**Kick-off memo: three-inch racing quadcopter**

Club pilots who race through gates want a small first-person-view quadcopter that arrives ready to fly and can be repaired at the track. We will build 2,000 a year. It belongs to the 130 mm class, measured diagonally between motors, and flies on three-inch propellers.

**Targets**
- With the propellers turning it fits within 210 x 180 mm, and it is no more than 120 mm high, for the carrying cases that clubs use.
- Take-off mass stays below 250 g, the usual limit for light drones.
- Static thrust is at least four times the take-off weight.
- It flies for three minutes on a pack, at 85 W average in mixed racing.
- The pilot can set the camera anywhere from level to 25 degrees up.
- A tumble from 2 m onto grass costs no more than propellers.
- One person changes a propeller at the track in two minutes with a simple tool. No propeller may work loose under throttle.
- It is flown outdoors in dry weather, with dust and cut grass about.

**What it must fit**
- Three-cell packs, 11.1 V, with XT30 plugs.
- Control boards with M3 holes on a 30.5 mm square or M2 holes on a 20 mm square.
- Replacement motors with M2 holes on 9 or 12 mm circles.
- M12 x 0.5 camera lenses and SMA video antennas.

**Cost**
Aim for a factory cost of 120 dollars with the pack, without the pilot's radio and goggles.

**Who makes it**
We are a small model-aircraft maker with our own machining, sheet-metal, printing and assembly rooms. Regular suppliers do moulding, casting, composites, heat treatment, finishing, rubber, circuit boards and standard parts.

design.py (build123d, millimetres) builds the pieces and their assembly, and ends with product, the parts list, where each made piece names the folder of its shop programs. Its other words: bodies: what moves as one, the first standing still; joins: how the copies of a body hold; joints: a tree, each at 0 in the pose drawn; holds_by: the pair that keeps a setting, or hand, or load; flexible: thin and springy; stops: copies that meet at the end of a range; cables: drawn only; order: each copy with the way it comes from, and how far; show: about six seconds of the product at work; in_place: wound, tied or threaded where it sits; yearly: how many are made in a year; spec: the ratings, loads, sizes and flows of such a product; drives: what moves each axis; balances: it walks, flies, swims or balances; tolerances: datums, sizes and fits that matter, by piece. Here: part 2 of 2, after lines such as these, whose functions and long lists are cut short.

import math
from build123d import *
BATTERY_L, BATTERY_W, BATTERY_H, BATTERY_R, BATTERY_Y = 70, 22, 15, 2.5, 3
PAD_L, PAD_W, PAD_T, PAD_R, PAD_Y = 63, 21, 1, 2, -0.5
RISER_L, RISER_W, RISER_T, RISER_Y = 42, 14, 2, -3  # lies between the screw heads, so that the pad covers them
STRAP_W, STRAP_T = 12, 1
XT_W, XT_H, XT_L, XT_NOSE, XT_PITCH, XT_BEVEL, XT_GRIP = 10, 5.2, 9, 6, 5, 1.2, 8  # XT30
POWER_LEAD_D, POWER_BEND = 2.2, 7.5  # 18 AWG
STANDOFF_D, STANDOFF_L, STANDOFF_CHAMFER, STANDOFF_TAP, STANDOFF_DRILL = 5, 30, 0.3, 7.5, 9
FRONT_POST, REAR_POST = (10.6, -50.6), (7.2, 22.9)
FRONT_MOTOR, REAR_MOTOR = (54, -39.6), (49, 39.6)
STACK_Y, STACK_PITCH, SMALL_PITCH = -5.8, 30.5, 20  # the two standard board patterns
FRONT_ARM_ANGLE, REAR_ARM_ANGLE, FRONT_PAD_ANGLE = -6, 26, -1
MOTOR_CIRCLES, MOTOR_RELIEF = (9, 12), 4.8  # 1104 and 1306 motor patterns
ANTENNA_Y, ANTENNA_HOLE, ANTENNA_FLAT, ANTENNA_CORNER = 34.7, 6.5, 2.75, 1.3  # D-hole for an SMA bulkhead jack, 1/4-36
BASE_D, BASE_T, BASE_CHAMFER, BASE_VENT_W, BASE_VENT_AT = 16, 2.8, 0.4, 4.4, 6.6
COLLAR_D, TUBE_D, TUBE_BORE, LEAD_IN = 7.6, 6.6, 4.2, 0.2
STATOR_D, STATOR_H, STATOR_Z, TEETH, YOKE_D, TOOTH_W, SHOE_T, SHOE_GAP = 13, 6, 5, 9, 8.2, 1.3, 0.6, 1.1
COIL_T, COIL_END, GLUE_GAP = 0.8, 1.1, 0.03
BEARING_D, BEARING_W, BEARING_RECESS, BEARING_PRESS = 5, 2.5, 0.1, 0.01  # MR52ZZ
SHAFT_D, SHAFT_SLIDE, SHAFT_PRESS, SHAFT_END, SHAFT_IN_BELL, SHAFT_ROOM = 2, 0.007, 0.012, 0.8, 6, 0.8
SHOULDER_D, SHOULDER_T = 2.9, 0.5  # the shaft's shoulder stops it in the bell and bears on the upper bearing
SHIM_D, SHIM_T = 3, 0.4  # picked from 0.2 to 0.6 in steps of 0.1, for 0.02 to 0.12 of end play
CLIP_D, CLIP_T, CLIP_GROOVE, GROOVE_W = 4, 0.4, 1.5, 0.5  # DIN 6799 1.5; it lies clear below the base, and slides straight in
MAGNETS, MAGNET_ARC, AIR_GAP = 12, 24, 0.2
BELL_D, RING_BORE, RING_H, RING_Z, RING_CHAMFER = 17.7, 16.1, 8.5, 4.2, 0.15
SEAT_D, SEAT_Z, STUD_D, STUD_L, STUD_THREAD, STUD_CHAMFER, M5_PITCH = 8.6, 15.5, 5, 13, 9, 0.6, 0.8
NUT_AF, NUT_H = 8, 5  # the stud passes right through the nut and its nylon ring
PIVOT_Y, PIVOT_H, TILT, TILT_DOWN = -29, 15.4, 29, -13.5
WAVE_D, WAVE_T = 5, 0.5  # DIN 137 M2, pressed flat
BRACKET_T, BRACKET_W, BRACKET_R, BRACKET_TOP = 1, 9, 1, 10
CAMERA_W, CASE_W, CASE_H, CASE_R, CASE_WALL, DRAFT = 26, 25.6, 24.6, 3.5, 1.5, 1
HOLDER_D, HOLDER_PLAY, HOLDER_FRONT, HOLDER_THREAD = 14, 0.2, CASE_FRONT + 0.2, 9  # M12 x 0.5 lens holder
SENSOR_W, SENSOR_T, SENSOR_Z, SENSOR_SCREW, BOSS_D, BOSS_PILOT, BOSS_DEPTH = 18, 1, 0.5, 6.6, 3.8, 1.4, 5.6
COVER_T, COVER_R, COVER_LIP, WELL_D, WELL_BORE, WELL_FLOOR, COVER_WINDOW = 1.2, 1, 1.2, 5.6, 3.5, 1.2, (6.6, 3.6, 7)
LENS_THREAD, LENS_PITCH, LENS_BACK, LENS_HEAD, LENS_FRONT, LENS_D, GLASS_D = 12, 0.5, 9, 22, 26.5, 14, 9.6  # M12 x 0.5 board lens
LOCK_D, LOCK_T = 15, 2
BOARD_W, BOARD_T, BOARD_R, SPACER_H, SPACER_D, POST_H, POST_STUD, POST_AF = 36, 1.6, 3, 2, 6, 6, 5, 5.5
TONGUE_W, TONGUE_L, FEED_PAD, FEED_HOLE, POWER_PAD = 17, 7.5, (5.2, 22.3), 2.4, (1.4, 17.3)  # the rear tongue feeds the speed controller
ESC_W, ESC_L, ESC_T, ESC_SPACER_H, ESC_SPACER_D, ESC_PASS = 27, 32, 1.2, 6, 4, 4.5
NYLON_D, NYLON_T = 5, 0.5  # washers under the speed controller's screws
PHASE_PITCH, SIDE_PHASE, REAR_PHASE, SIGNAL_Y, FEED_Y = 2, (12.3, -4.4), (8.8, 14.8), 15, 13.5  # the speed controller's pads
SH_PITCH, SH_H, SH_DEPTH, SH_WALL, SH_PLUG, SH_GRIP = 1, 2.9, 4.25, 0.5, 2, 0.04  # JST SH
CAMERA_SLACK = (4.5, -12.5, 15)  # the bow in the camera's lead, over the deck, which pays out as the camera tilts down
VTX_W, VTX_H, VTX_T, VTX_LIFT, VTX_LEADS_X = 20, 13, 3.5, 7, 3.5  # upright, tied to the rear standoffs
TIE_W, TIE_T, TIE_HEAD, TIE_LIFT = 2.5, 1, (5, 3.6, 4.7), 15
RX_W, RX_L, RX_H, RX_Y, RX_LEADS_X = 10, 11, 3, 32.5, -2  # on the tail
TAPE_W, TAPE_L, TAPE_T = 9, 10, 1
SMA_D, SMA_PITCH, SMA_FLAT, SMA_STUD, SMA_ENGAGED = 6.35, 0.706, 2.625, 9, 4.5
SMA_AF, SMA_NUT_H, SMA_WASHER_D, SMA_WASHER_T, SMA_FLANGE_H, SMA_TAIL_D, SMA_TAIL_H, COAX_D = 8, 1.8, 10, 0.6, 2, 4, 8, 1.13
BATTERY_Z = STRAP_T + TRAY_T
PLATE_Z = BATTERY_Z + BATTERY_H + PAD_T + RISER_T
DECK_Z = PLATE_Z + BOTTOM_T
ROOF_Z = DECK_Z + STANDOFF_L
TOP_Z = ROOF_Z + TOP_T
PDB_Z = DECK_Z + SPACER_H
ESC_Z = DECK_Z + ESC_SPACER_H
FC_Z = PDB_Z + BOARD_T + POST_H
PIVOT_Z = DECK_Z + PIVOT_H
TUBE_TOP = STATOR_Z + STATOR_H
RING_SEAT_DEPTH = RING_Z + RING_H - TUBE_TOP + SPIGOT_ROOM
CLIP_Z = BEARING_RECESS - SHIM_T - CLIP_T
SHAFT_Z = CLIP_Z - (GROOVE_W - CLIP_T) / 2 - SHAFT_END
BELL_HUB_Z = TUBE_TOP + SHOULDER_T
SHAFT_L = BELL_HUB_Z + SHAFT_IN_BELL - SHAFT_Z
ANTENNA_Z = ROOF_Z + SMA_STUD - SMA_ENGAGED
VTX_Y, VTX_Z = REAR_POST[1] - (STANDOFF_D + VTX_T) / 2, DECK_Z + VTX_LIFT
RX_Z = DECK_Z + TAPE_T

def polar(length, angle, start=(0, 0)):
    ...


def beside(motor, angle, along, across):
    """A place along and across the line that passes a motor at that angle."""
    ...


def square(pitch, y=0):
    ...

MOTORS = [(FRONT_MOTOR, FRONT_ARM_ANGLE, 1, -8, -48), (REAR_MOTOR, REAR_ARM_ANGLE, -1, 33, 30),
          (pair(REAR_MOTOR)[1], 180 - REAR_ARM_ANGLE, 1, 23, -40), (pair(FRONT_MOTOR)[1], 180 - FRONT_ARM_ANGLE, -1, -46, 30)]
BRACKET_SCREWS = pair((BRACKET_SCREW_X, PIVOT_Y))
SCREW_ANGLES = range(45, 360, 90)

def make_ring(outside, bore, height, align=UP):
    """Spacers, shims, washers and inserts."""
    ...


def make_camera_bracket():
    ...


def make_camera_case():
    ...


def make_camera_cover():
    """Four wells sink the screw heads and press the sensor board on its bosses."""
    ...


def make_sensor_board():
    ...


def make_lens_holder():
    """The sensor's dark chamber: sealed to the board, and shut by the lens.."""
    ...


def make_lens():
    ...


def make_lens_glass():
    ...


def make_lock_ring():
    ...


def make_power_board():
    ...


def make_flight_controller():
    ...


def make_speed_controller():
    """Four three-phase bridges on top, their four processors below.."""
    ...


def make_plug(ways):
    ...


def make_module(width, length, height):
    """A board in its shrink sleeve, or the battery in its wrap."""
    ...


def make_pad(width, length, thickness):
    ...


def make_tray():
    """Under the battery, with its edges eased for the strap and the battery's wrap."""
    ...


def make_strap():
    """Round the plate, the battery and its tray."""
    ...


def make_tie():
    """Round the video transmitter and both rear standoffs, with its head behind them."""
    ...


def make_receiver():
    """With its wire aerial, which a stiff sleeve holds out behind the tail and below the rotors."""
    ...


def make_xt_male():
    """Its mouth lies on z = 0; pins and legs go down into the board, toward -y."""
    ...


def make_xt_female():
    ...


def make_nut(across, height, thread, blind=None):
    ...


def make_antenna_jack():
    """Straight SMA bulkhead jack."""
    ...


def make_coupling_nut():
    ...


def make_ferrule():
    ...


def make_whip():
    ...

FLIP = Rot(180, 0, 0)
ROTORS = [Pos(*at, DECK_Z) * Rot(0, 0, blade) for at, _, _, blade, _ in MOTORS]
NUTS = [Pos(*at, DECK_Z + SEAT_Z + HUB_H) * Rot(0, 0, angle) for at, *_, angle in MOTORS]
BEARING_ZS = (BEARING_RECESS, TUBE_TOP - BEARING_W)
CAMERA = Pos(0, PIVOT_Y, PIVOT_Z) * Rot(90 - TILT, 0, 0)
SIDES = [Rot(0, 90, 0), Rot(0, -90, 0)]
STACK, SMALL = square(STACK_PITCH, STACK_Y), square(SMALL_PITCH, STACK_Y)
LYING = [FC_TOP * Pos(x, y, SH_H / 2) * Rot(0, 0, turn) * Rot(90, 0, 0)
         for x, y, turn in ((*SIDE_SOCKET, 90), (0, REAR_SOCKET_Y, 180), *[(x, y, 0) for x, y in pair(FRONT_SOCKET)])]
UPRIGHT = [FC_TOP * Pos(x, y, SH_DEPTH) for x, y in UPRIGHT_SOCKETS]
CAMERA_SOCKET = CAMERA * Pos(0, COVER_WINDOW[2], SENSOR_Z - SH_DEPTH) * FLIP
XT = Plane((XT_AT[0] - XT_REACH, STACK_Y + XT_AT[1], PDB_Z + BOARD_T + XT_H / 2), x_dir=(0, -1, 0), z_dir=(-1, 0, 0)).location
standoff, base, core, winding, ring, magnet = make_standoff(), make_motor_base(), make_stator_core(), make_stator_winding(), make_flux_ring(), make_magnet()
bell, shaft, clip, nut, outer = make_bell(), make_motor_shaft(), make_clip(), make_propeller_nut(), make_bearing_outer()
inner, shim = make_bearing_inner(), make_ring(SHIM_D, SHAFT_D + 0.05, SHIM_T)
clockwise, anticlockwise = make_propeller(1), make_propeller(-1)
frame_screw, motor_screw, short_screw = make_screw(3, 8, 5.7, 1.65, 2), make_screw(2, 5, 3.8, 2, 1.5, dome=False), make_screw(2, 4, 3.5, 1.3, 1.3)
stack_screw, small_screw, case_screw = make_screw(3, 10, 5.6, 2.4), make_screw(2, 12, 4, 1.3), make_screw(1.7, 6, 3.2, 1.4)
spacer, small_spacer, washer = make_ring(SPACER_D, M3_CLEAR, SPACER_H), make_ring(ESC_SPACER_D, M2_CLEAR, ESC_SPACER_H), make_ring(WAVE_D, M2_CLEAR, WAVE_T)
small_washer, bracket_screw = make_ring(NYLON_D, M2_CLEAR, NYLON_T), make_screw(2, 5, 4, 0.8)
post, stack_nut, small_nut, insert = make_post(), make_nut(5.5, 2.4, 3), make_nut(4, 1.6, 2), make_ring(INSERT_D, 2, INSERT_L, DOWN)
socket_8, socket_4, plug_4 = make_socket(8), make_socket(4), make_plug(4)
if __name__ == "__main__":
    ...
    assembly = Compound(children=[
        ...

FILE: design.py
        *[at * Rot(0, 0, 360 * k / MAGNETS) * Pos(0, 0, STATOR_Z) * magnet for at in ROTORS for k in range(MAGNETS)],  # Rotor magnet
        *[at * Pos(0, 0, SHAFT_Z) * shaft for at in ROTORS],  # Motor shaft
        *[at * Pos(0, 0, BEARING_RECESS - SHIM_T) * shim for at in ROTORS],  # Shim
        *[Pos(*at, DECK_Z + CLIP_Z) * clip for at, *_ in MOTORS],  # E-clip
        *[at * Pos(0, 0, SEAT_Z) * clockwise for at in ROTORS[0::2]],  # Propeller CW
        *[at * Pos(0, 0, SEAT_Z) * anticlockwise for at in ROTORS[1::2]],  # Propeller CCW
        *[at * nut for at in NUTS[0::2]],  # Propeller nut CW
        *[at * nut for at in NUTS[1::2]],  # Propeller nut CCW
        Pos(0, PIVOT_Y, DECK_Z) * make_camera_bracket(),  # Camera bracket-1
        *[Pos(*at, DECK_Z + BRACKET_T) * bracket_screw for at in BRACKET_SCREWS],  # Bracket screw, thread lock
        *[Pos(*at, PLATE_Z) * FLIP * small_nut for at in BRACKET_SCREWS],  # Bracket nut
        CAMERA * make_camera_case(),  # Camera case-1
        CAMERA * make_camera_cover(),  # Camera cover-1
        CAMERA * Pos(0, 0, SENSOR_Z) * make_sensor_board(),  # Camera sensor board-1
        CAMERA_SOCKET * socket_4,  # Camera socket-1
        CAMERA * make_lens_holder(),  # Lens holder-1
        CAMERA * make_lens(),  # Lens barrel-1
        CAMERA * make_lens_glass(),  # Lens glass-1
        CAMERA * Pos(0, 0, HOLDER_FRONT) * make_lock_ring(),  # Lens lock ring-1
        *[CAMERA * Pos(x, y, SENSOR_Z - WELL_FLOOR) * FLIP * case_screw for x, y in square(2 * SENSOR_SCREW)],  # Case screw
        *[CAMERA * side * Pos(0, 0, CAMERA_W / 2) * insert for side in SIDES],  # Pivot insert
        *[CAMERA * side * Pos(0, 0, CAMERA_W / 2 + BRACKET_T) * washer for side in SIDES],  # Pivot washer
        *[CAMERA * side * Pos(0, 0, CAMERA_W / 2 + BRACKET_T + WAVE_T) * short_screw for side in SIDES],  # Pivot screw
        *[Pos(*at, PLATE_Z) * FLIP * stack_screw for at in STACK],  # Stack screw
        *[Pos(*at, DECK_Z) * spacer for at in STACK],  # Stack spacer
        Pos(0, STACK_Y, PDB_Z) * make_power_board(),  # Power board-1
        *[Pos(*at, PDB_Z + BOARD_T) * post for at in STACK],  # Stack post
        Pos(0, STACK_Y, FC_Z) * make_flight_controller(),  # Flight controller-1
        *[Pos(*at, FC_Z + BOARD_T) * stack_nut for at in STACK],  # Stack nut
        *[Pos(*at, PLATE_Z) * FLIP * small_washer for at in SMALL],  # Controller washer
        *[Pos(*at, PLATE_Z - NYLON_T) * FLIP * small_screw for at in SMALL],  # Controller screw
        *[Pos(*at, DECK_Z) * small_spacer for at in SMALL],  # Controller spacer
        Pos(0, STACK_Y, ESC_Z) * make_speed_controller(),  # Speed controller-1
        *[Pos(*at, ESC_Z + ESC_T) * small_nut for at in SMALL],  # Controller nut
        *[at * socket_8 for at in LYING[:2]],  # Socket 8-way
        *[at * socket_4 for at in LYING[2:]],  # Socket 4-way
        *[at * socket_4 for at in UPRIGHT],  # Upright socket
        LYING[1] * make_plug(8),  # Plug 8-way-1
        *[at * plug_4 for at in UPRIGHT + [CAMERA_SOCKET]],  # Plug 4-way
        Pos(0, VTX_Y + VTX_T / 2, VTX_Z + VTX_H / 2) * Rot(90, 0, 0) * make_module(VTX_W, VTX_H, VTX_T),  # Video transmitter-1
        Pos(0, 0, DECK_Z + TIE_LIFT) * make_tie(),  # Cable tie-1
        Pos(0, RX_Y, DECK_Z) * make_pad(TAPE_W, TAPE_L, TAPE_T),  # Foam tape-1
        Pos(0, RX_Y, RX_Z) * make_receiver(),  # Receiver-1
        Pos(0, ANTENNA_Y, ROOF_Z) * make_antenna_jack(),  # Antenna jack-1
        Pos(0, ANTENNA_Y, TOP_Z) * make_ring(SMA_WASHER_D, ANTENNA_HOLE, SMA_WASHER_T),  # Jack washer-1
        Pos(0, ANTENNA_Y, TOP_Z + SMA_WASHER_T) * make_nut(SMA_AF, SMA_NUT_H, SMA_D),  # Jack nut-1
        Pos(0, ANTENNA_Y, ANTENNA_Z) * make_coupling_nut(),  # Antenna coupling nut-1
        Pos(0, ANTENNA_Y, ANTENNA_Z) * make_ferrule(),  # Antenna core-1
        Pos(0, ANTENNA_Y, ANTENNA_Z) * make_whip(),  # Antenna sleeve-1
        Pos(0, RISER_Y, PLATE_Z - RISER_T) * make_pad(RISER_W, RISER_L, RISER_T),  # Pad riser-1
        Pos(0, PAD_Y, BATTERY_Z + BATTERY_H) * make_pad(PAD_W, PAD_L, PAD_T),  # Battery pad-1
        Pos(0, BATTERY_Y, STRAP_T) * make_tray(),  # Battery tray-1
        Pos(0, BATTERY_Y, BATTERY_Z) * make_module(BATTERY_W, BATTERY_L, BATTERY_H),  # Battery-1
        Pos(0, STACK_Y, 0) * make_strap(),  # Battery strap-1
        XT * make_xt_male(),  # Power plug-1
        XT * make_xt_female(),  # Battery plug-1
    ])


# ---------------------------------------------------------------- product
ROTOR_NAMES = ["front left rotor", "rear left rotor", "rear right rotor", "front right rotor"]
ABOVE, BELOW = [0, 0, 1], [0, 0, -1]
SIGHT = [0, -math.cos(math.radians(TILT)), math.sin(math.radians(TILT))]
BEHIND = [-v for v in SIGHT]
CARBON = "3K twill carbon-epoxy sheet"


def copies(name, count, group=0):
    return [f"{name}-{group * count + k + 1}" for k in range(count)]


def handed(name, n):
    return f"{name} {'CW' if MOTORS[n][2] > 0 else 'CCW'}-{n // 2 + 1}"


def thread(male, d, pitch, start, end, at=(0, 0)):
    return {"male": male, "d": d, "pitch": pitch, "from": [*at, start], "to": [*at, end]}


def made(folder, material, finish, *threads):
    return {"folder": folder, "material": material, "finish": finish, **({"threads": list(threads)} if threads else {})}


def bought(name, material, finish, grams, *threads):
    return {"bought": name, "material": material, "finish": finish, "grams": grams, **({"threads": list(threads)} if threads else {})}


def put(names, way=None, travel=30):
    return {"put": names if isinstance(names, list) else [names], **({"from": way, "travel": travel} if way else {})}


def rotor_body(n):
    return [handed("Bell", n), handed("Propeller", n), handed("Propeller nut", n), f"Flux ring-{n + 1}", f"Motor shaft-{n + 1}", f"E-clip-{n + 1}",
            *copies("Rotor magnet", MAGNETS, n), *copies("Bearing inner ring", 2, n), f"Shim-{n + 1}"]


def motor_joins(n):
    base, ring, shaft, bell = f"Motor base-{n + 1}", f"Flux ring-{n + 1}", f"Motor shaft-{n + 1}", handed("Bell", n)
    return [[f"Stator core-{n + 1}", base, "glue"], [ring, bell, "glue"], [shaft, bell, "press"], [f"E-clip-{n + 1}", shaft, "snap"],
            *[[magnet, ring, "glue"] for magnet in copies("Rotor magnet", MAGNETS, n)],
            *[[outer, base, "press"] for outer in copies("Bearing outer ring", 2, n)]]  # a light press with retaining compound


def motor_steps(n):
    """The magnets are spaced in a jig, and the finished rotor is balanced with putty that is not drawn."""
    bearings = zip(copies("Bearing outer ring", 2, n), copies("Bearing inner ring", 2, n))
    rotor = [put(handed("Bell", n)), put(f"Motor shaft-{n + 1}", BELOW), put(f"Flux ring-{n + 1}", BELOW), put(copies("Rotor magnet", MAGNETS, n), BELOW)]
    motor = [put(f"Motor base-{n + 1}"), *[put(list(rings), way) for rings, way in zip(bearings, (BELOW, ABOVE))],
             put([f"Stator core-{n + 1}", f"Stator winding-{n + 1}"], ABOVE), put(f"@rotor {n + 1}", ABOVE), put(f"Shim-{n + 1}", BELOW), put(f"E-clip-{n + 1}", [-1, 0, 0], 20)]
    return [{"group": f"rotor {n + 1}", "steps": rotor}, {"group": f"motor {n + 1}", "steps": motor}]


def cable(d, colour, *points):
    """points: (place, direction) on the frame, or (place, direction, body)."""
    return {"d": d, "finish": colour + " rubber", "through": [[point[2] if len(point) > 2 else "frame", list(point[0]), list(Vector(point[1]).normalized())] for point in points]}


def phase_lead(front, side, k):
    """One of three leads from a winding, out through the base and along the arm to the speed controller."""
    motor, angle = (FRONT_MOTOR, FRONT_ARM_ANGLE) if front else (REAR_MOTOR, REAR_ARM_ANGLE)
    gap, pad = 1.05 * k, ESC_Z + ESC_T + 0.5
    points = [((*beside(motor, angle, along, across + gap), DECK_Z + z), (*polar(1, angle + 180 - turn), climb))
              for along, across, z, turn, climb in ((-5.2, 0, 3.4, 0, -1), (-10, 0, 0.8, 4, -0.15), (-18, 2.6, 0.55, 18, 0))]
    if front:
        y = STACK_Y + SIDE_PHASE[1] + k * PHASE_PITCH
        points += [((27 + 0.7 * gap, -28 + 0.7 * gap), DECK_Z + 0.6, (-1, 1.1, 0.1)), ((21.5 + 1.2 * gap, -16.5 + gap), DECK_Z + 6, (-0.2, 1, 0.5)), ((16.5, y), pad, (-1, 0.15, 0)), ((SIDE_PHASE[0], y), pad, (-1, 0, 0))]
    else:
        x = REAR_PHASE[0] - k * PHASE_PITCH * 0.75
        points += [((21 - 0.5 * gap, 29.3 + 0.9 * gap), DECK_Z + 0.6, (-1, -0.6, 0)), ((12.8 - 0.9 * gap, 21.5 + 0.5 * gap), DECK_Z + 2.6, (-0.6, -1, 0.5)), ((x, 12.5), pad, (-0.05, -1, 0.05)), ((x, STACK_Y + REAR_PHASE[1]), pad, (0, -1, 0))]
    points = [point if len(point) == 2 else ((*point[0], point[1]), point[2]) for point in points]
    return cable(1, "black", *[((side * p[0], p[1], p[2]), (side * d[0], d[1], d[2])) for p, d in points])


def plug_end(socket, x):
    return tuple((socket * Pos(x, 0, SH_PLUG)).position)


def harness_wire(way):
    """From the flight controller's rear plug: ways 3 to 5 to the power board, the others to the speed controller."""
    start, bend = plug_end(LYING[1], (way - 3.5) * SH_PITCH), 2.2
    power = way in (3, 4, 5)
    x, y, z = (POWER_PAD[0] * (4 - way), STACK_Y + POWER_PAD[1], PDB_Z + BOARD_T + 0.3) if power else (start[0], STACK_Y + SIGNAL_Y, ESC_Z + ESC_T + 0.3)
    return cable(0.6, {3: "orange", 4: "black", 5: "red", 2: "black"}.get(way, "white"), (start, (0, 1, 0)), ((start[0], start[1] + bend, start[2] - bend), BELOW),
                 ((x, start[1] + bend, z + bend), BELOW), ((x, start[1], z), (0, -1, 0)), ((x, y, z), (0, -1, 0)))


def signal_leads():
    """The receiver's lead passes over the transmitter and down inside the cable tie, which keeps it from the rotors."""
    leads, top, bend = [], VTX_Z + VTX_H, 3
    for k, colour in enumerate(("red", "black", "yellow", "white")):
        dx = (k - 1.5) * SH_PITCH
        camera, transmitter, receiver = (plug_end(socket, dx) for socket in UPRIGHT)
        if k < 3:
            leads.append(cable(0.6, colour, (plug_end(CAMERA_SOCKET, dx), BEHIND, "camera"), (Vector(CAMERA_SLACK) + (dx, 0, DECK_Z), (0, 1, 0)),
                               ((camera[0] + 2, camera[1] - 4, camera[2] + 4), (-0.6, 1, 0)), (camera, BELOW)))
        leads.append(cable(0.6, colour, (transmitter, ABOVE), ((transmitter[0] + 0.5, transmitter[1] + 4, transmitter[2] + 4), (0.2, 1, 0)),
                           ((VTX_LEADS_X + dx, VTX_Y - VTX_T / 2, top - 1.5), (0, 1, 0))))
        x, y, z = RX_LEADS_X + dx, REAR_POST[1], RX_Z + RX_H / 2
        leads.append(cable(0.6, colour, (receiver, ABOVE), ((receiver[0] + 1, receiver[1] + 7, receiver[2] + 7), (0.2, 1, 0)), ((x, y - bend, top + 1), (0, 1, 0)),
                           ((x, y, top + 1 - bend), BELOW), ((x, y, z + bend), BELOW), ((x, y + bend, z), (0, 1, 0)), ((x, RX_Y - RX_L / 2, z), (0, 1, 0))))
    return leads


def coax():
    """From the transmitter to the antenna jack, with a loop that lets the jack drop out of the top plate."""
    low, tail = VTX_Z + 1.5, ROOF_Z - SMA_TAIL_H
    return cable(COAX_D, "black", ((VTX_LEADS_X - 1, VTX_Y + VTX_T / 2, low), (0, 1, 0)), ((1.5, ANTENNA_Y - 2, low - 1), (-0.1, 1, 0)),
                 ((0.5, ANTENNA_Y + 3, low + 4), ABOVE), ((0, ANTENNA_Y, tail), ABOVE))


def feed_lead(side, colour):
    """The speed controller's own limp lead, from a pad at its rear edge into a hole in the power board's tongue."""
    x, z, y = side * FEED_PAD[0], ESC_Z + ESC_T + POWER_LEAD_D / 2, STACK_Y + FEED_PAD[1]
    return cable(POWER_LEAD_D, colour, ((x, STACK_Y + FEED_Y, z), (0, 1, 0)), ((x, y - 6.6, z), (0, 1, 0)), ((x, y, PDB_Z + BOARD_T), (0, 0.35, -1)))


def battery_lead(side, colour):
    """From its plug down, back along the pack and round into its rear end."""
    start, back, z = (XT * Pos(side * XT_PITCH / 2, 0, XT_GRIP)).position, BATTERY_Y + BATTERY_L / 2, BATTERY_Z + BATTERY_H / 2 - side * XT_PITCH / 2
    x = 4 - BATTERY_W / 2
    return cable(POWER_LEAD_D, colour, (start, (-1, 0, 0)), (start + (-POWER_BEND, 0, -POWER_BEND), BELOW), ((start.X - 3, start.Y + 14, z), (0.5, 1, 0)),
                 ((x - 2 * POWER_BEND, back, z), (0, 1, 0)), ((x - POWER_BEND, back + POWER_BEND, z), (1, 0, 0)), ((x, back, z), (0, -1, 0)))


STATOR, BEARING = "wound stator 1306, 9 teeth, 3100 KV, 0.3 ohm, 11.1 V, 10 A", "ball bearing MR52ZZ 2x5x2.5"
LENS, ANTENNA = "board lens M12 x 0.5, 2.1 mm", "5.8 GHz whip antenna with SMA plug"
SENSOR = "1/3 inch CMOS camera module, 5 V 0.1 A, with M12 lens holder, microphone and socket"
STUD_TOP, RPM = SEAT_Z + STUD_L, 22400

product = {
    "name": "130 mm carbon FPV racing quadcopter",
    "yearly": 2000,
    "balances": True,
    "pieces": {
        "Bottom plate": made("bottom_plate", CARBON, "#2e3036 plastic"),
        "Top plate": made("top_plate", CARBON, "#2e3036 plastic"),
        "Warning label": bought("printed warning label 26 x 7: DISARM, LET ALL PROPS STOP, THEN REACH IN. ONE RUNS ON: KEEP AWAY TILL PACK IS FLAT", "PVC", "yellow plastic", 0.05),
        "Standoff": made("standoff", "aluminium 6061-T6", "#b3242c anodised", thread(False, 3, 0.5, 0, STANDOFF_TAP), thread(False, 3, 0.5, STANDOFF_L, STANDOFF_L - STANDOFF_TAP)),
        "Frame screw, thread lock": {"bought": "ISO7380 M3x8", "finish": "blackened steel"},
        "Motor base": made("motor_base", "aluminium 6061-T6", "black anodised", *[thread(False, 2, 0.4, 0, BASE_T, polar(MOTOR_CIRCLES[1] / 2, a)) for a in SCREW_ANGLES]),
        "Stator core": bought(STATOR, "electrical steel", "dark grey paint", 2.2),
        "Stator winding": bought(STATOR, "copper", "copper", 1.8),
        "Bearing outer ring": bought(BEARING, "bearing steel 100Cr6", "steel", 0.13),
        "Bearing inner ring": bought(BEARING, "bearing steel 100Cr6", "steel", 0.07),
        "Motor screw, thread lock": {"bought": "ISO4762 M2x5", "finish": "blackened steel"},
        "Bell CW": made("bell_cw", "aluminium 7075-T6", "black anodised", thread(True, STUD_D, M5_PITCH, STUD_TOP, STUD_TOP - STUD_THREAD)),  # cut left-handed, listed without its hand
        "Bell CCW": made("bell_ccw", "aluminium 7075-T6", "black anodised", thread(True, STUD_D, M5_PITCH, STUD_TOP, STUD_TOP - STUD_THREAD)),
        "Flux ring": made("flux_ring", "mild steel S235", "black paint"),
        "Rotor magnet": bought("neodymium arc magnet N52H, 6 x 3 x 1", "neodymium", "nickel", 0.14),
        "Motor shaft": made("motor_shaft", "stainless steel 420", "steel"),
        "Shim": bought("shim ring 2 x 3 x 0.4, picked from a set of 0.2 to 0.6", "brass", "brass", 0.01),
        "E-clip": {"bought": "DIN6799 1.5", "finish": "blackened steel"},
        "Propeller CW": made("propeller_cw", "PC", "#d8404a plastic"),
        "Propeller CCW": made("propeller_ccw", "PC", "#d8404a plastic"),
        "Propeller nut CW": bought("left-hand M5 hexagon nut with nylon locking ring, 8 across flats, 5 high", "aluminium", "#c8202c anodised", 0.5, thread(False, STUD_D, M5_PITCH, 0, NUT_H)),  # its thread is listed without its hand
        "Propeller nut CCW": bought("right-hand M5 hexagon nut with nylon locking ring, 8 across flats, 5 high", "aluminium", "black anodised", 0.5, thread(False, STUD_D, M5_PITCH, 0, NUT_H)),
        "Camera bracket": made("camera_bracket", "steel DC01", "black paint"),
        "Bracket screw, thread lock": bought("wafer head screw M2x5, head 4 x 0.8, cross recess", "steel", "blackened steel", 0.15, thread(True, 2, 0.4, 0, -5)),
        "Bracket nut": {"bought": "ISO4032 M2", "finish": "blackened steel"},
        "Camera case": made("camera_case", "ABS", "#ff6a0a plastic"),
        "Camera cover": made("camera_cover", "ABS", "#ff6a0a plastic"),
        "Camera sensor board": bought(SENSOR, "FR4", "black plastic", 1.3),
        "Camera socket": bought(SENSOR, "PA6", "#eee8d5 plastic", 0.1),
        "Lens holder": bought(SENSOR, "PC", "black plastic", 0.7, thread(False, LENS_THREAD, LENS_PITCH, HOLDER_FRONT, HOLDER_FRONT - HOLDER_THREAD)),
        "Lens barrel": bought(LENS, "aluminium and glass", "black anodised", 3, thread(True, LENS_THREAD, LENS_PITCH, LENS_BACK, LENS_HEAD - 1)),
        "Lens glass": bought(LENS, "glass", "#1c2733 plastic", 0.4),
        "Lens lock ring": bought("knurled lens lock ring M12 x 0.5", "aluminium", "black anodised", 0.3, thread(False, LENS_THREAD, LENS_PITCH, 0, LOCK_T)),
        "Case screw": {"bought": "TAPPING 1.7x6", "finish": "blackened steel"},
        "Pivot insert": {"bought": "INSERT M2x3"},
        "Pivot washer": {"bought": "DIN137 M2", "finish": "blackened steel"},
        "Pivot screw": bought("button head screw M2x4, ISO 7380", "steel", "blackened steel", 0.14, thread(True, 2, 0.4, 0, -4)),
        "Stack screw": bought("nylon pan head screw M3x10", "PA6", "black plastic", 0.13, thread(True, 3, 0.5, 0, -10)),
        "Stack spacer": bought("round spacer M3 x 2, bore 3.2, outside 6, nylon", "PA6", "black plastic", 0.05),
        "Power board": made("power_board", "FR4", "black plastic"),
        "Stack post": bought("nylon male-female hexagon standoff M3 x 6 + 5", "PA6", "black plastic", 0.17, thread(False, 3, 0.5, 0, POST_H - 1.2), thread(True, 3, 0.5, POST_H, POST_H + POST_STUD)),
        "Flight controller": made("flight_controller", "FR4", "black plastic"),
        "Stack nut": bought("nylon hexagon nut M3", "PA6", "black plastic", 0.05, thread(False, 3, 0.5, 0, 2.4)),
        "Controller washer": bought("nylon washer M2, 2.2 x 5 x 0.5", "PA6", "black plastic", 0.01),
        "Controller screw": bought("nylon pan head screw M2x12", "PA6", "black plastic", 0.06, thread(True, 2, 0.4, 0, -12)),
        "Controller spacer": bought("round spacer M2 x 6, bore 2.2, outside 4, nylon", "PA6", "black plastic", 0.06),
        "Speed controller": bought("four-channel sensorless brushless speed controller, 4 x 15 A, 7 to 17 V, 20 x 20 mount, with 18 AWG leads and settable current limits", "FR4", "black plastic", 5),
        "Controller nut": bought("nylon hexagon nut M2", "PA6", "black plastic", 0.02, thread(False, 2, 0.4, 0, 1.6)),
        "Socket 8-way": bought("JST SH socket SM08B-SRSS, 1 A", "PA6", "#eee8d5 plastic", 0.2),
        "Socket 4-way": bought("JST SH socket SM04B-SRSS, 1 A", "PA6", "#eee8d5 plastic", 0.1),
        "Upright socket": bought("JST SH socket BM04B-SRSS, 1 A", "PA6", "#eee8d5 plastic", 0.1),
        "Plug 8-way": bought("JST SH plug SHR-08V-S, 1 A", "PA6", "white plastic", 0.1),
        "Plug 4-way": bought("JST SH plug SHR-04V-S, 1 A", "PA6", "white plastic", 0.05),
        "Foam tape": made("foam_tape", "foam", "black rubber"),
        "Video transmitter": bought("5.8 GHz video transmitter module, 25 to 200 mW, 5 V 0.4 A, with heat spreader, thermal cut-back and pit mode", "FR4", "black plastic", 2),
        "Cable tie": {**bought("cable tie 2.5 x 100, nylon, 80 N", "PA6", "black plastic", 0.3), "flexible": True},
        "Receiver": bought("2.4 GHz radio receiver module with sleeved wire aerial, 5 V 0.1 A", "FR4", "black plastic", 1),
        "Antenna jack": bought("SMA bulkhead jack, straight, 1/4-36 with one flat, on a U.FL lead", "brass", "gold", 3, thread(True, SMA_D, SMA_PITCH, 0, SMA_STUD)),
        "Jack nut": bought("SMA panel nut 1/4-36", "brass", "gold", 0.35, thread(False, SMA_D, SMA_PITCH, 0, SMA_NUT_H)),
        "Jack washer": bought("SMA lock washer 6.5 x 10", "phosphor bronze", "gold", 0.2),
        "Antenna coupling nut": bought(ANTENNA, "brass", "blackened steel", 1.5, thread(False, SMA_D, SMA_PITCH, 0, SMA_ENGAGED)),
        "Antenna core": bought(ANTENNA, "brass", "gold", 1.7),
        "Antenna sleeve": bought(ANTENNA, "PVC", "#d8404a plastic", 1.3),
        "Pad riser": made("pad_riser", "rubber EPDM", "black rubber"),
        "Battery pad": made("battery_pad", "rubber EPDM", "black rubber"),
        "Battery tray": made("battery_tray", CARBON, "#2e3036 plastic"),
        "Battery": bought("lithium polymer battery 3S, 11.1 V, 0.55 Ah, 80 C", "lithium polymer", "#24262a plastic", 48),  # its balance lead is left off
        "Battery strap": bought("hook-and-loop strap 12 x 130", "fabric", "black rubber", 1.2),
        "Power plug": bought("XT30PW-M board-mounted male plug, 20 A, 40 A peak", "PA6", "yellow plastic", 1.2),
        "Battery plug": bought("XT30 female plug, 20 A, 40 A peak", "PA6", "yellow plastic", 1),
    },
    "bodies": {  # each bearing's balls and cage turn with its inner ring
        "frame": ["Bottom plate-1"],
        **{name: rotor_body(n) for n, name in enumerate(ROTOR_NAMES)},
        "camera": ["Camera case-1", "Camera cover-1", "Camera sensor board-1", "Camera socket-1", "Lens holder-1", "Lens barrel-1", "Lens glass-1", "Lens lock ring-1", "Plug 4-way-4",
                   *copies("Case screw", 4), *copies("Pivot insert", 2), *copies("Pivot washer", 2), *copies("Pivot screw", 2)],
    },
    "joins": [
        *[join for n in range(4) for join in motor_joins(n)],
        *[[insert, "Camera case-1", "press"] for insert in copies("Pivot insert", 2)],  # knurled and set hot
        ["Power plug-1", "Power board-1", "solder"], ["Camera socket-1", "Camera sensor board-1", "solder"], ["Lens holder-1", "Camera sensor board-1", "glue"],
        *[[socket, "Flight controller-1", "solder"] for socket in copies("Socket 8-way", 2) + copies("Socket 4-way", 2) + copies("Upright socket", 3)],
        # Plugs hold by the friction of housings and contacts, and are pulled by hand
        *[[plug, socket, "press"] for plug, socket in zip(copies("Plug 4-way", 4), copies("Upright socket", 3) + ["Camera socket-1"])],
        ["Plug 8-way-1", "Socket 8-way-2", "press"], ["Battery plug-1", "Power plug-1", "press"],
        ["Foam tape-1", "Bottom plate-1", "glue"], ["Receiver-1", "Foam tape-1", "glue"], ["Pad riser-1", "Bottom plate-1", "glue"], ["Battery pad-1", "Pad riser-1", "glue"],
        *[["Battery strap-1", held, "tie"] for held in ("Battery-1", "Bottom plate-1")],
        ["Battery tray-1", "Battery strap-1", "glue"], ["Warning label-1", "Top plate-1", "glue"],
        *[["Cable tie-1", held, "tie"] for held in ("Video transmitter-1", "Standoff-3", "Standoff-4")],
    ],
    "joints": [
        *[{"name": name, "type": "hinge", "on": "frame", "moves": name, "at": [*at, DECK_Z + STATOR_Z], "axis": [0, 0, -hand]} for name, (at, _, hand, *_) in zip(ROTOR_NAMES, MOTORS)],
        {"name": "camera tilt", "type": "hinge", "on": "frame", "moves": "camera", "at": [0, PIVOT_Y, PIVOT_Z], "axis": [-1, 0, 0], "range": [TILT_DOWN - TILT, 0],
         "holds_by": ["Pivot washer-1", "Camera bracket-1"]},
    ],
    "stops": [{"joint": "camera tilt", "at": 0, "between": ["Lens barrel-1", "Top plate-1"]},
              {"joint": "camera tilt", "at": TILT_DOWN - TILT, "between": ["Camera cover-1", "Flight controller-1"]}],
    # At full throttle the speed controller holds each motor to 8 A, at which its propeller turns 22,400 rpm: 0.024 N m and 2.24 N of thrust.
    "drives": [{"joint": name, "by": [f"Stator core-{n + 1}", f"Flux ring-{n + 1}"], "rated": 0.014, "peak": 0.024, "speed": RPM * 6, "brake": False} for n, name in enumerate(ROTOR_NAMES)],
    # Battery rail: 3S pack, 11.1 V, good for 44 A; 8 A in mixed flight and 32 A in bursts -> XT30 on the power board -> two 18 AWG leads -> speed controller.
    #   As is usual on racing craft, the pack is unprotected and the motors' rail has no fuse; the pack is charged off the craft, and the flight controller watches its voltage.
    # Motors: one bridge of 15 A each, set to 8 A, by three phase leads. Sensorless: no encoder, and the bridges brake.
    # 5 V rail: 1.5 A fuse -> step-down converter on the power board, 2 A, of which 0.7 A is drawn -> 8-way harness -> flight controller, which feeds the camera (0.1 A),
    #   the video transmitter (0.4 A) and the receiver (0.1 A) through their 4-way leads. The harness also carries the four throttle lines and, behind a 250 mA fuse, the battery voltage.
    # 3.3 V rail: regulator on the flight controller, 0.1 A, for processor and gyroscope.
    # Video: camera -> flight controller -> transmitter -> coaxial lead -> antenna jack. The transmitter stays in pit mode until the craft is armed.
    # Stop: the radio's arming switch and loss of signal cut all throttles; pulling the XT30 isolates the drives.
    "cables": [
        *[phase_lead(front, side, k) for front in (True, False) for side in (1, -1) for k in (-1, 0, 1)],
        *[harness_wire(way) for way in range(8)], *signal_leads(), coax(),
        *[lead(side, colour) for lead in (feed_lead, battery_lead) for side, colour in ((1, "red"), (-1, "black"))],
    ],
    "order": [
        *[step for n in range(4) for step in motor_steps(n)],
        {"group": "camera", "steps": [
            put("Camera case-1"), put("Pivot insert-1", [1, 0, 0]), put("Pivot insert-2", [-1, 0, 0]), put(["Camera sensor board-1", "Camera socket-1", "Lens holder-1"], BEHIND),
            put("Camera cover-1", BEHIND), put(copies("Case screw", 4), BEHIND), put("Lens lock ring-1", SIGHT), put(["Lens barrel-1", "Lens glass-1"], SIGHT),
            put("Plug 4-way-4", BEHIND)]},
        {"group": "flight controller", "steps": [  # the sockets are reflowed with the other parts
            put("Flight controller-1"), put(copies("Socket 8-way", 2) + copies("Socket 4-way", 2) + copies("Upright socket", 3), ABOVE)]},
        {"group": "power board", "steps": [put("Power board-1"), put("Power plug-1", ABOVE)]},
        put("Bottom plate-1"), put("Pad riser-1", BELOW), {"put": ["Battery strap-1"], "in_place": "threaded"},  # while the deck is still bare
        put([f"@motor {n + 1}" for n in range(4)], ABOVE), put(copies("Motor screw, thread lock", 16), BELOW),
        put(copies("Stack screw", 4), BELOW), put(copies("Stack spacer", 4), ABOVE), put("@power board", ABOVE), put(copies("Stack post", 4), ABOVE),
        put(copies("Controller washer", 4), BELOW), put(copies("Controller screw", 4), BELOW),
        put(copies("Controller spacer", 4), ABOVE), put("Speed controller-1", ABOVE), put(copies("Controller nut", 4), ABOVE),
        # The feed leads, the phase leads and the harness are soldered now, with all pads open from above.
        put("@flight controller", ABOVE), put(copies("Stack nut", 4), ABOVE), put("Plug 8-way-1", [0, 1, 0], 10),
        put("Camera bracket-1", ABOVE), put(copies("Bracket screw, thread lock", 2), ABOVE), put(copies("Bracket nut", 2), BELOW), put("@camera", ABOVE, 50),
        *[put(f"{name}-{k}", [side, 0, 0]) for name in ("Pivot washer", "Pivot screw") for k, side in ((1, 1), (2, -1))],
        put(copies("Standoff", 4), ABOVE, 40), put(copies("Frame screw, thread lock", 4), BELOW), put("Foam tape-1", ABOVE), put("Receiver-1", ABOVE),
        put("Video transmitter-1", ABOVE), {"put": ["Cable tie-1"], "in_place": "tied"}, put(copies("Plug 4-way", 3), ABOVE),
        put("Top plate-1", ABOVE), put(copies("Frame screw, thread lock", 4, 1), ABOVE), put("Warning label-1", ABOVE),
        {"put": ["Antenna jack-1"], "path": [[0, 0, -SMA_STUD - 1], [0, 30, 0]]}, put("Jack washer-1", ABOVE), put("Jack nut-1", ABOVE),
        put(["Antenna coupling nut-1", "Antenna core-1", "Antenna sleeve-1"], ABOVE),
        put([handed("Propeller", n) for n in range(4)], ABOVE), put([handed("Propeller nut", n) for n in range(4)], ABOVE),
        {"put": ["Battery pad-1"], "path": [[0, 0, -3], [0, 80, 0]]}, put("Battery tray-1", [0, 1, 0], 80), put("Battery-1", [0, 1, 0], 80), put("Battery plug-1", [-1, 0, 0], 10),
    ],

    "tolerances": {  # the stator's tube and the ring's spigot keep the air gap; the seats' depths and the shaft's shoulder and groove keep the end play within the shims' range
        "Motor base": {"general": "ISO 2768-mK", "datums": [[MOTOR_CIRCLES[0] / 2 - 1, 0, 0], [TUBE_D / 2, 0, STATOR_Z + STATOR_H / 2]], "features": [
            *[{"at": [0, 0, z + BEARING_W / 2], "size": "JS6", "position": 0.02, "ra": 0.8} for z in BEARING_ZS],
            *[{"at": [(TUBE_BORE + BEARING_D) / 4, 0, z], "place": 0.04} for z in (BEARING_ZS[0] + BEARING_W, BEARING_ZS[1])],
            {"at": [TUBE_D / 2, 0, STATOR_Z + STATOR_H / 2], "size": "h7"}]},
        "Motor shaft": {"general": "ISO 2768-mK", "datums": [[(SHAFT_D + SHOULDER_D) / 4, 0, TUBE_TOP - SHAFT_Z], [(SHAFT_D - SHAFT_SLIDE) / 2, 0, SHAFT_L / 3]], "features": [
            *[{"at": [d / 2, 0, z], "size": "js5", "ra": 0.4} for d, z in ((SHAFT_D - SHAFT_SLIDE, SHAFT_L / 3), (SHAFT_D + SHAFT_PRESS, SHAFT_L - SHAFT_IN_BELL / 2))],
            {"at": [(SHAFT_D + CLIP_GROOVE) / 4, 0, SHAFT_END], "place": 0.05}]},
        **{bell: {"general": "ISO 2768-mK", "datums": [[(RING_BORE + BELL_D) / 4, 0, RING_Z + RING_H], [(RING_BORE - GLUE_GAP) / 2, 0, TUBE_TOP + 1]], "features": [
            {"at": [(RING_BORE - GLUE_GAP) / 2, 0, TUBE_TOP + 1], "size": "h7"},
            {"at": [SHAFT_D / 2, 0, BELL_HUB_Z + SHAFT_IN_BELL / 2], "size": "JS6", "position": 0.03, "ra": 0.8}]} for bell in ("Bell CW", "Bell CCW")},
        "Flux ring": {"general": "ISO 2768-mK", "features": [{"at": [0, 0, z], "size": "H7"} for z in (RING_H / 2, RING_H - RING_SEAT_DEPTH / 2)]},
    },
    "show": [
        {"move": {"camera tilt": -TILT}, "seconds": 0.8}, {"move": {"camera tilt": 0}, "seconds": 0.8},
        {"move": {name: 720 for name in ROTOR_NAMES}, "seconds": 1.5}, {"move": {name: 4320 for name in ROTOR_NAMES}, "seconds": 3, "steady": True},
    ],
    "spec": {"size": [184, 140, 108.5], "mates": [["Bottom plate-1", "holes 30.5"], ["Bottom plate-1", "holes 20"]], "grams": 210, "volts": 11.1, "watts": 85, "run_hours": 0.05, "rpm": RPM},
}
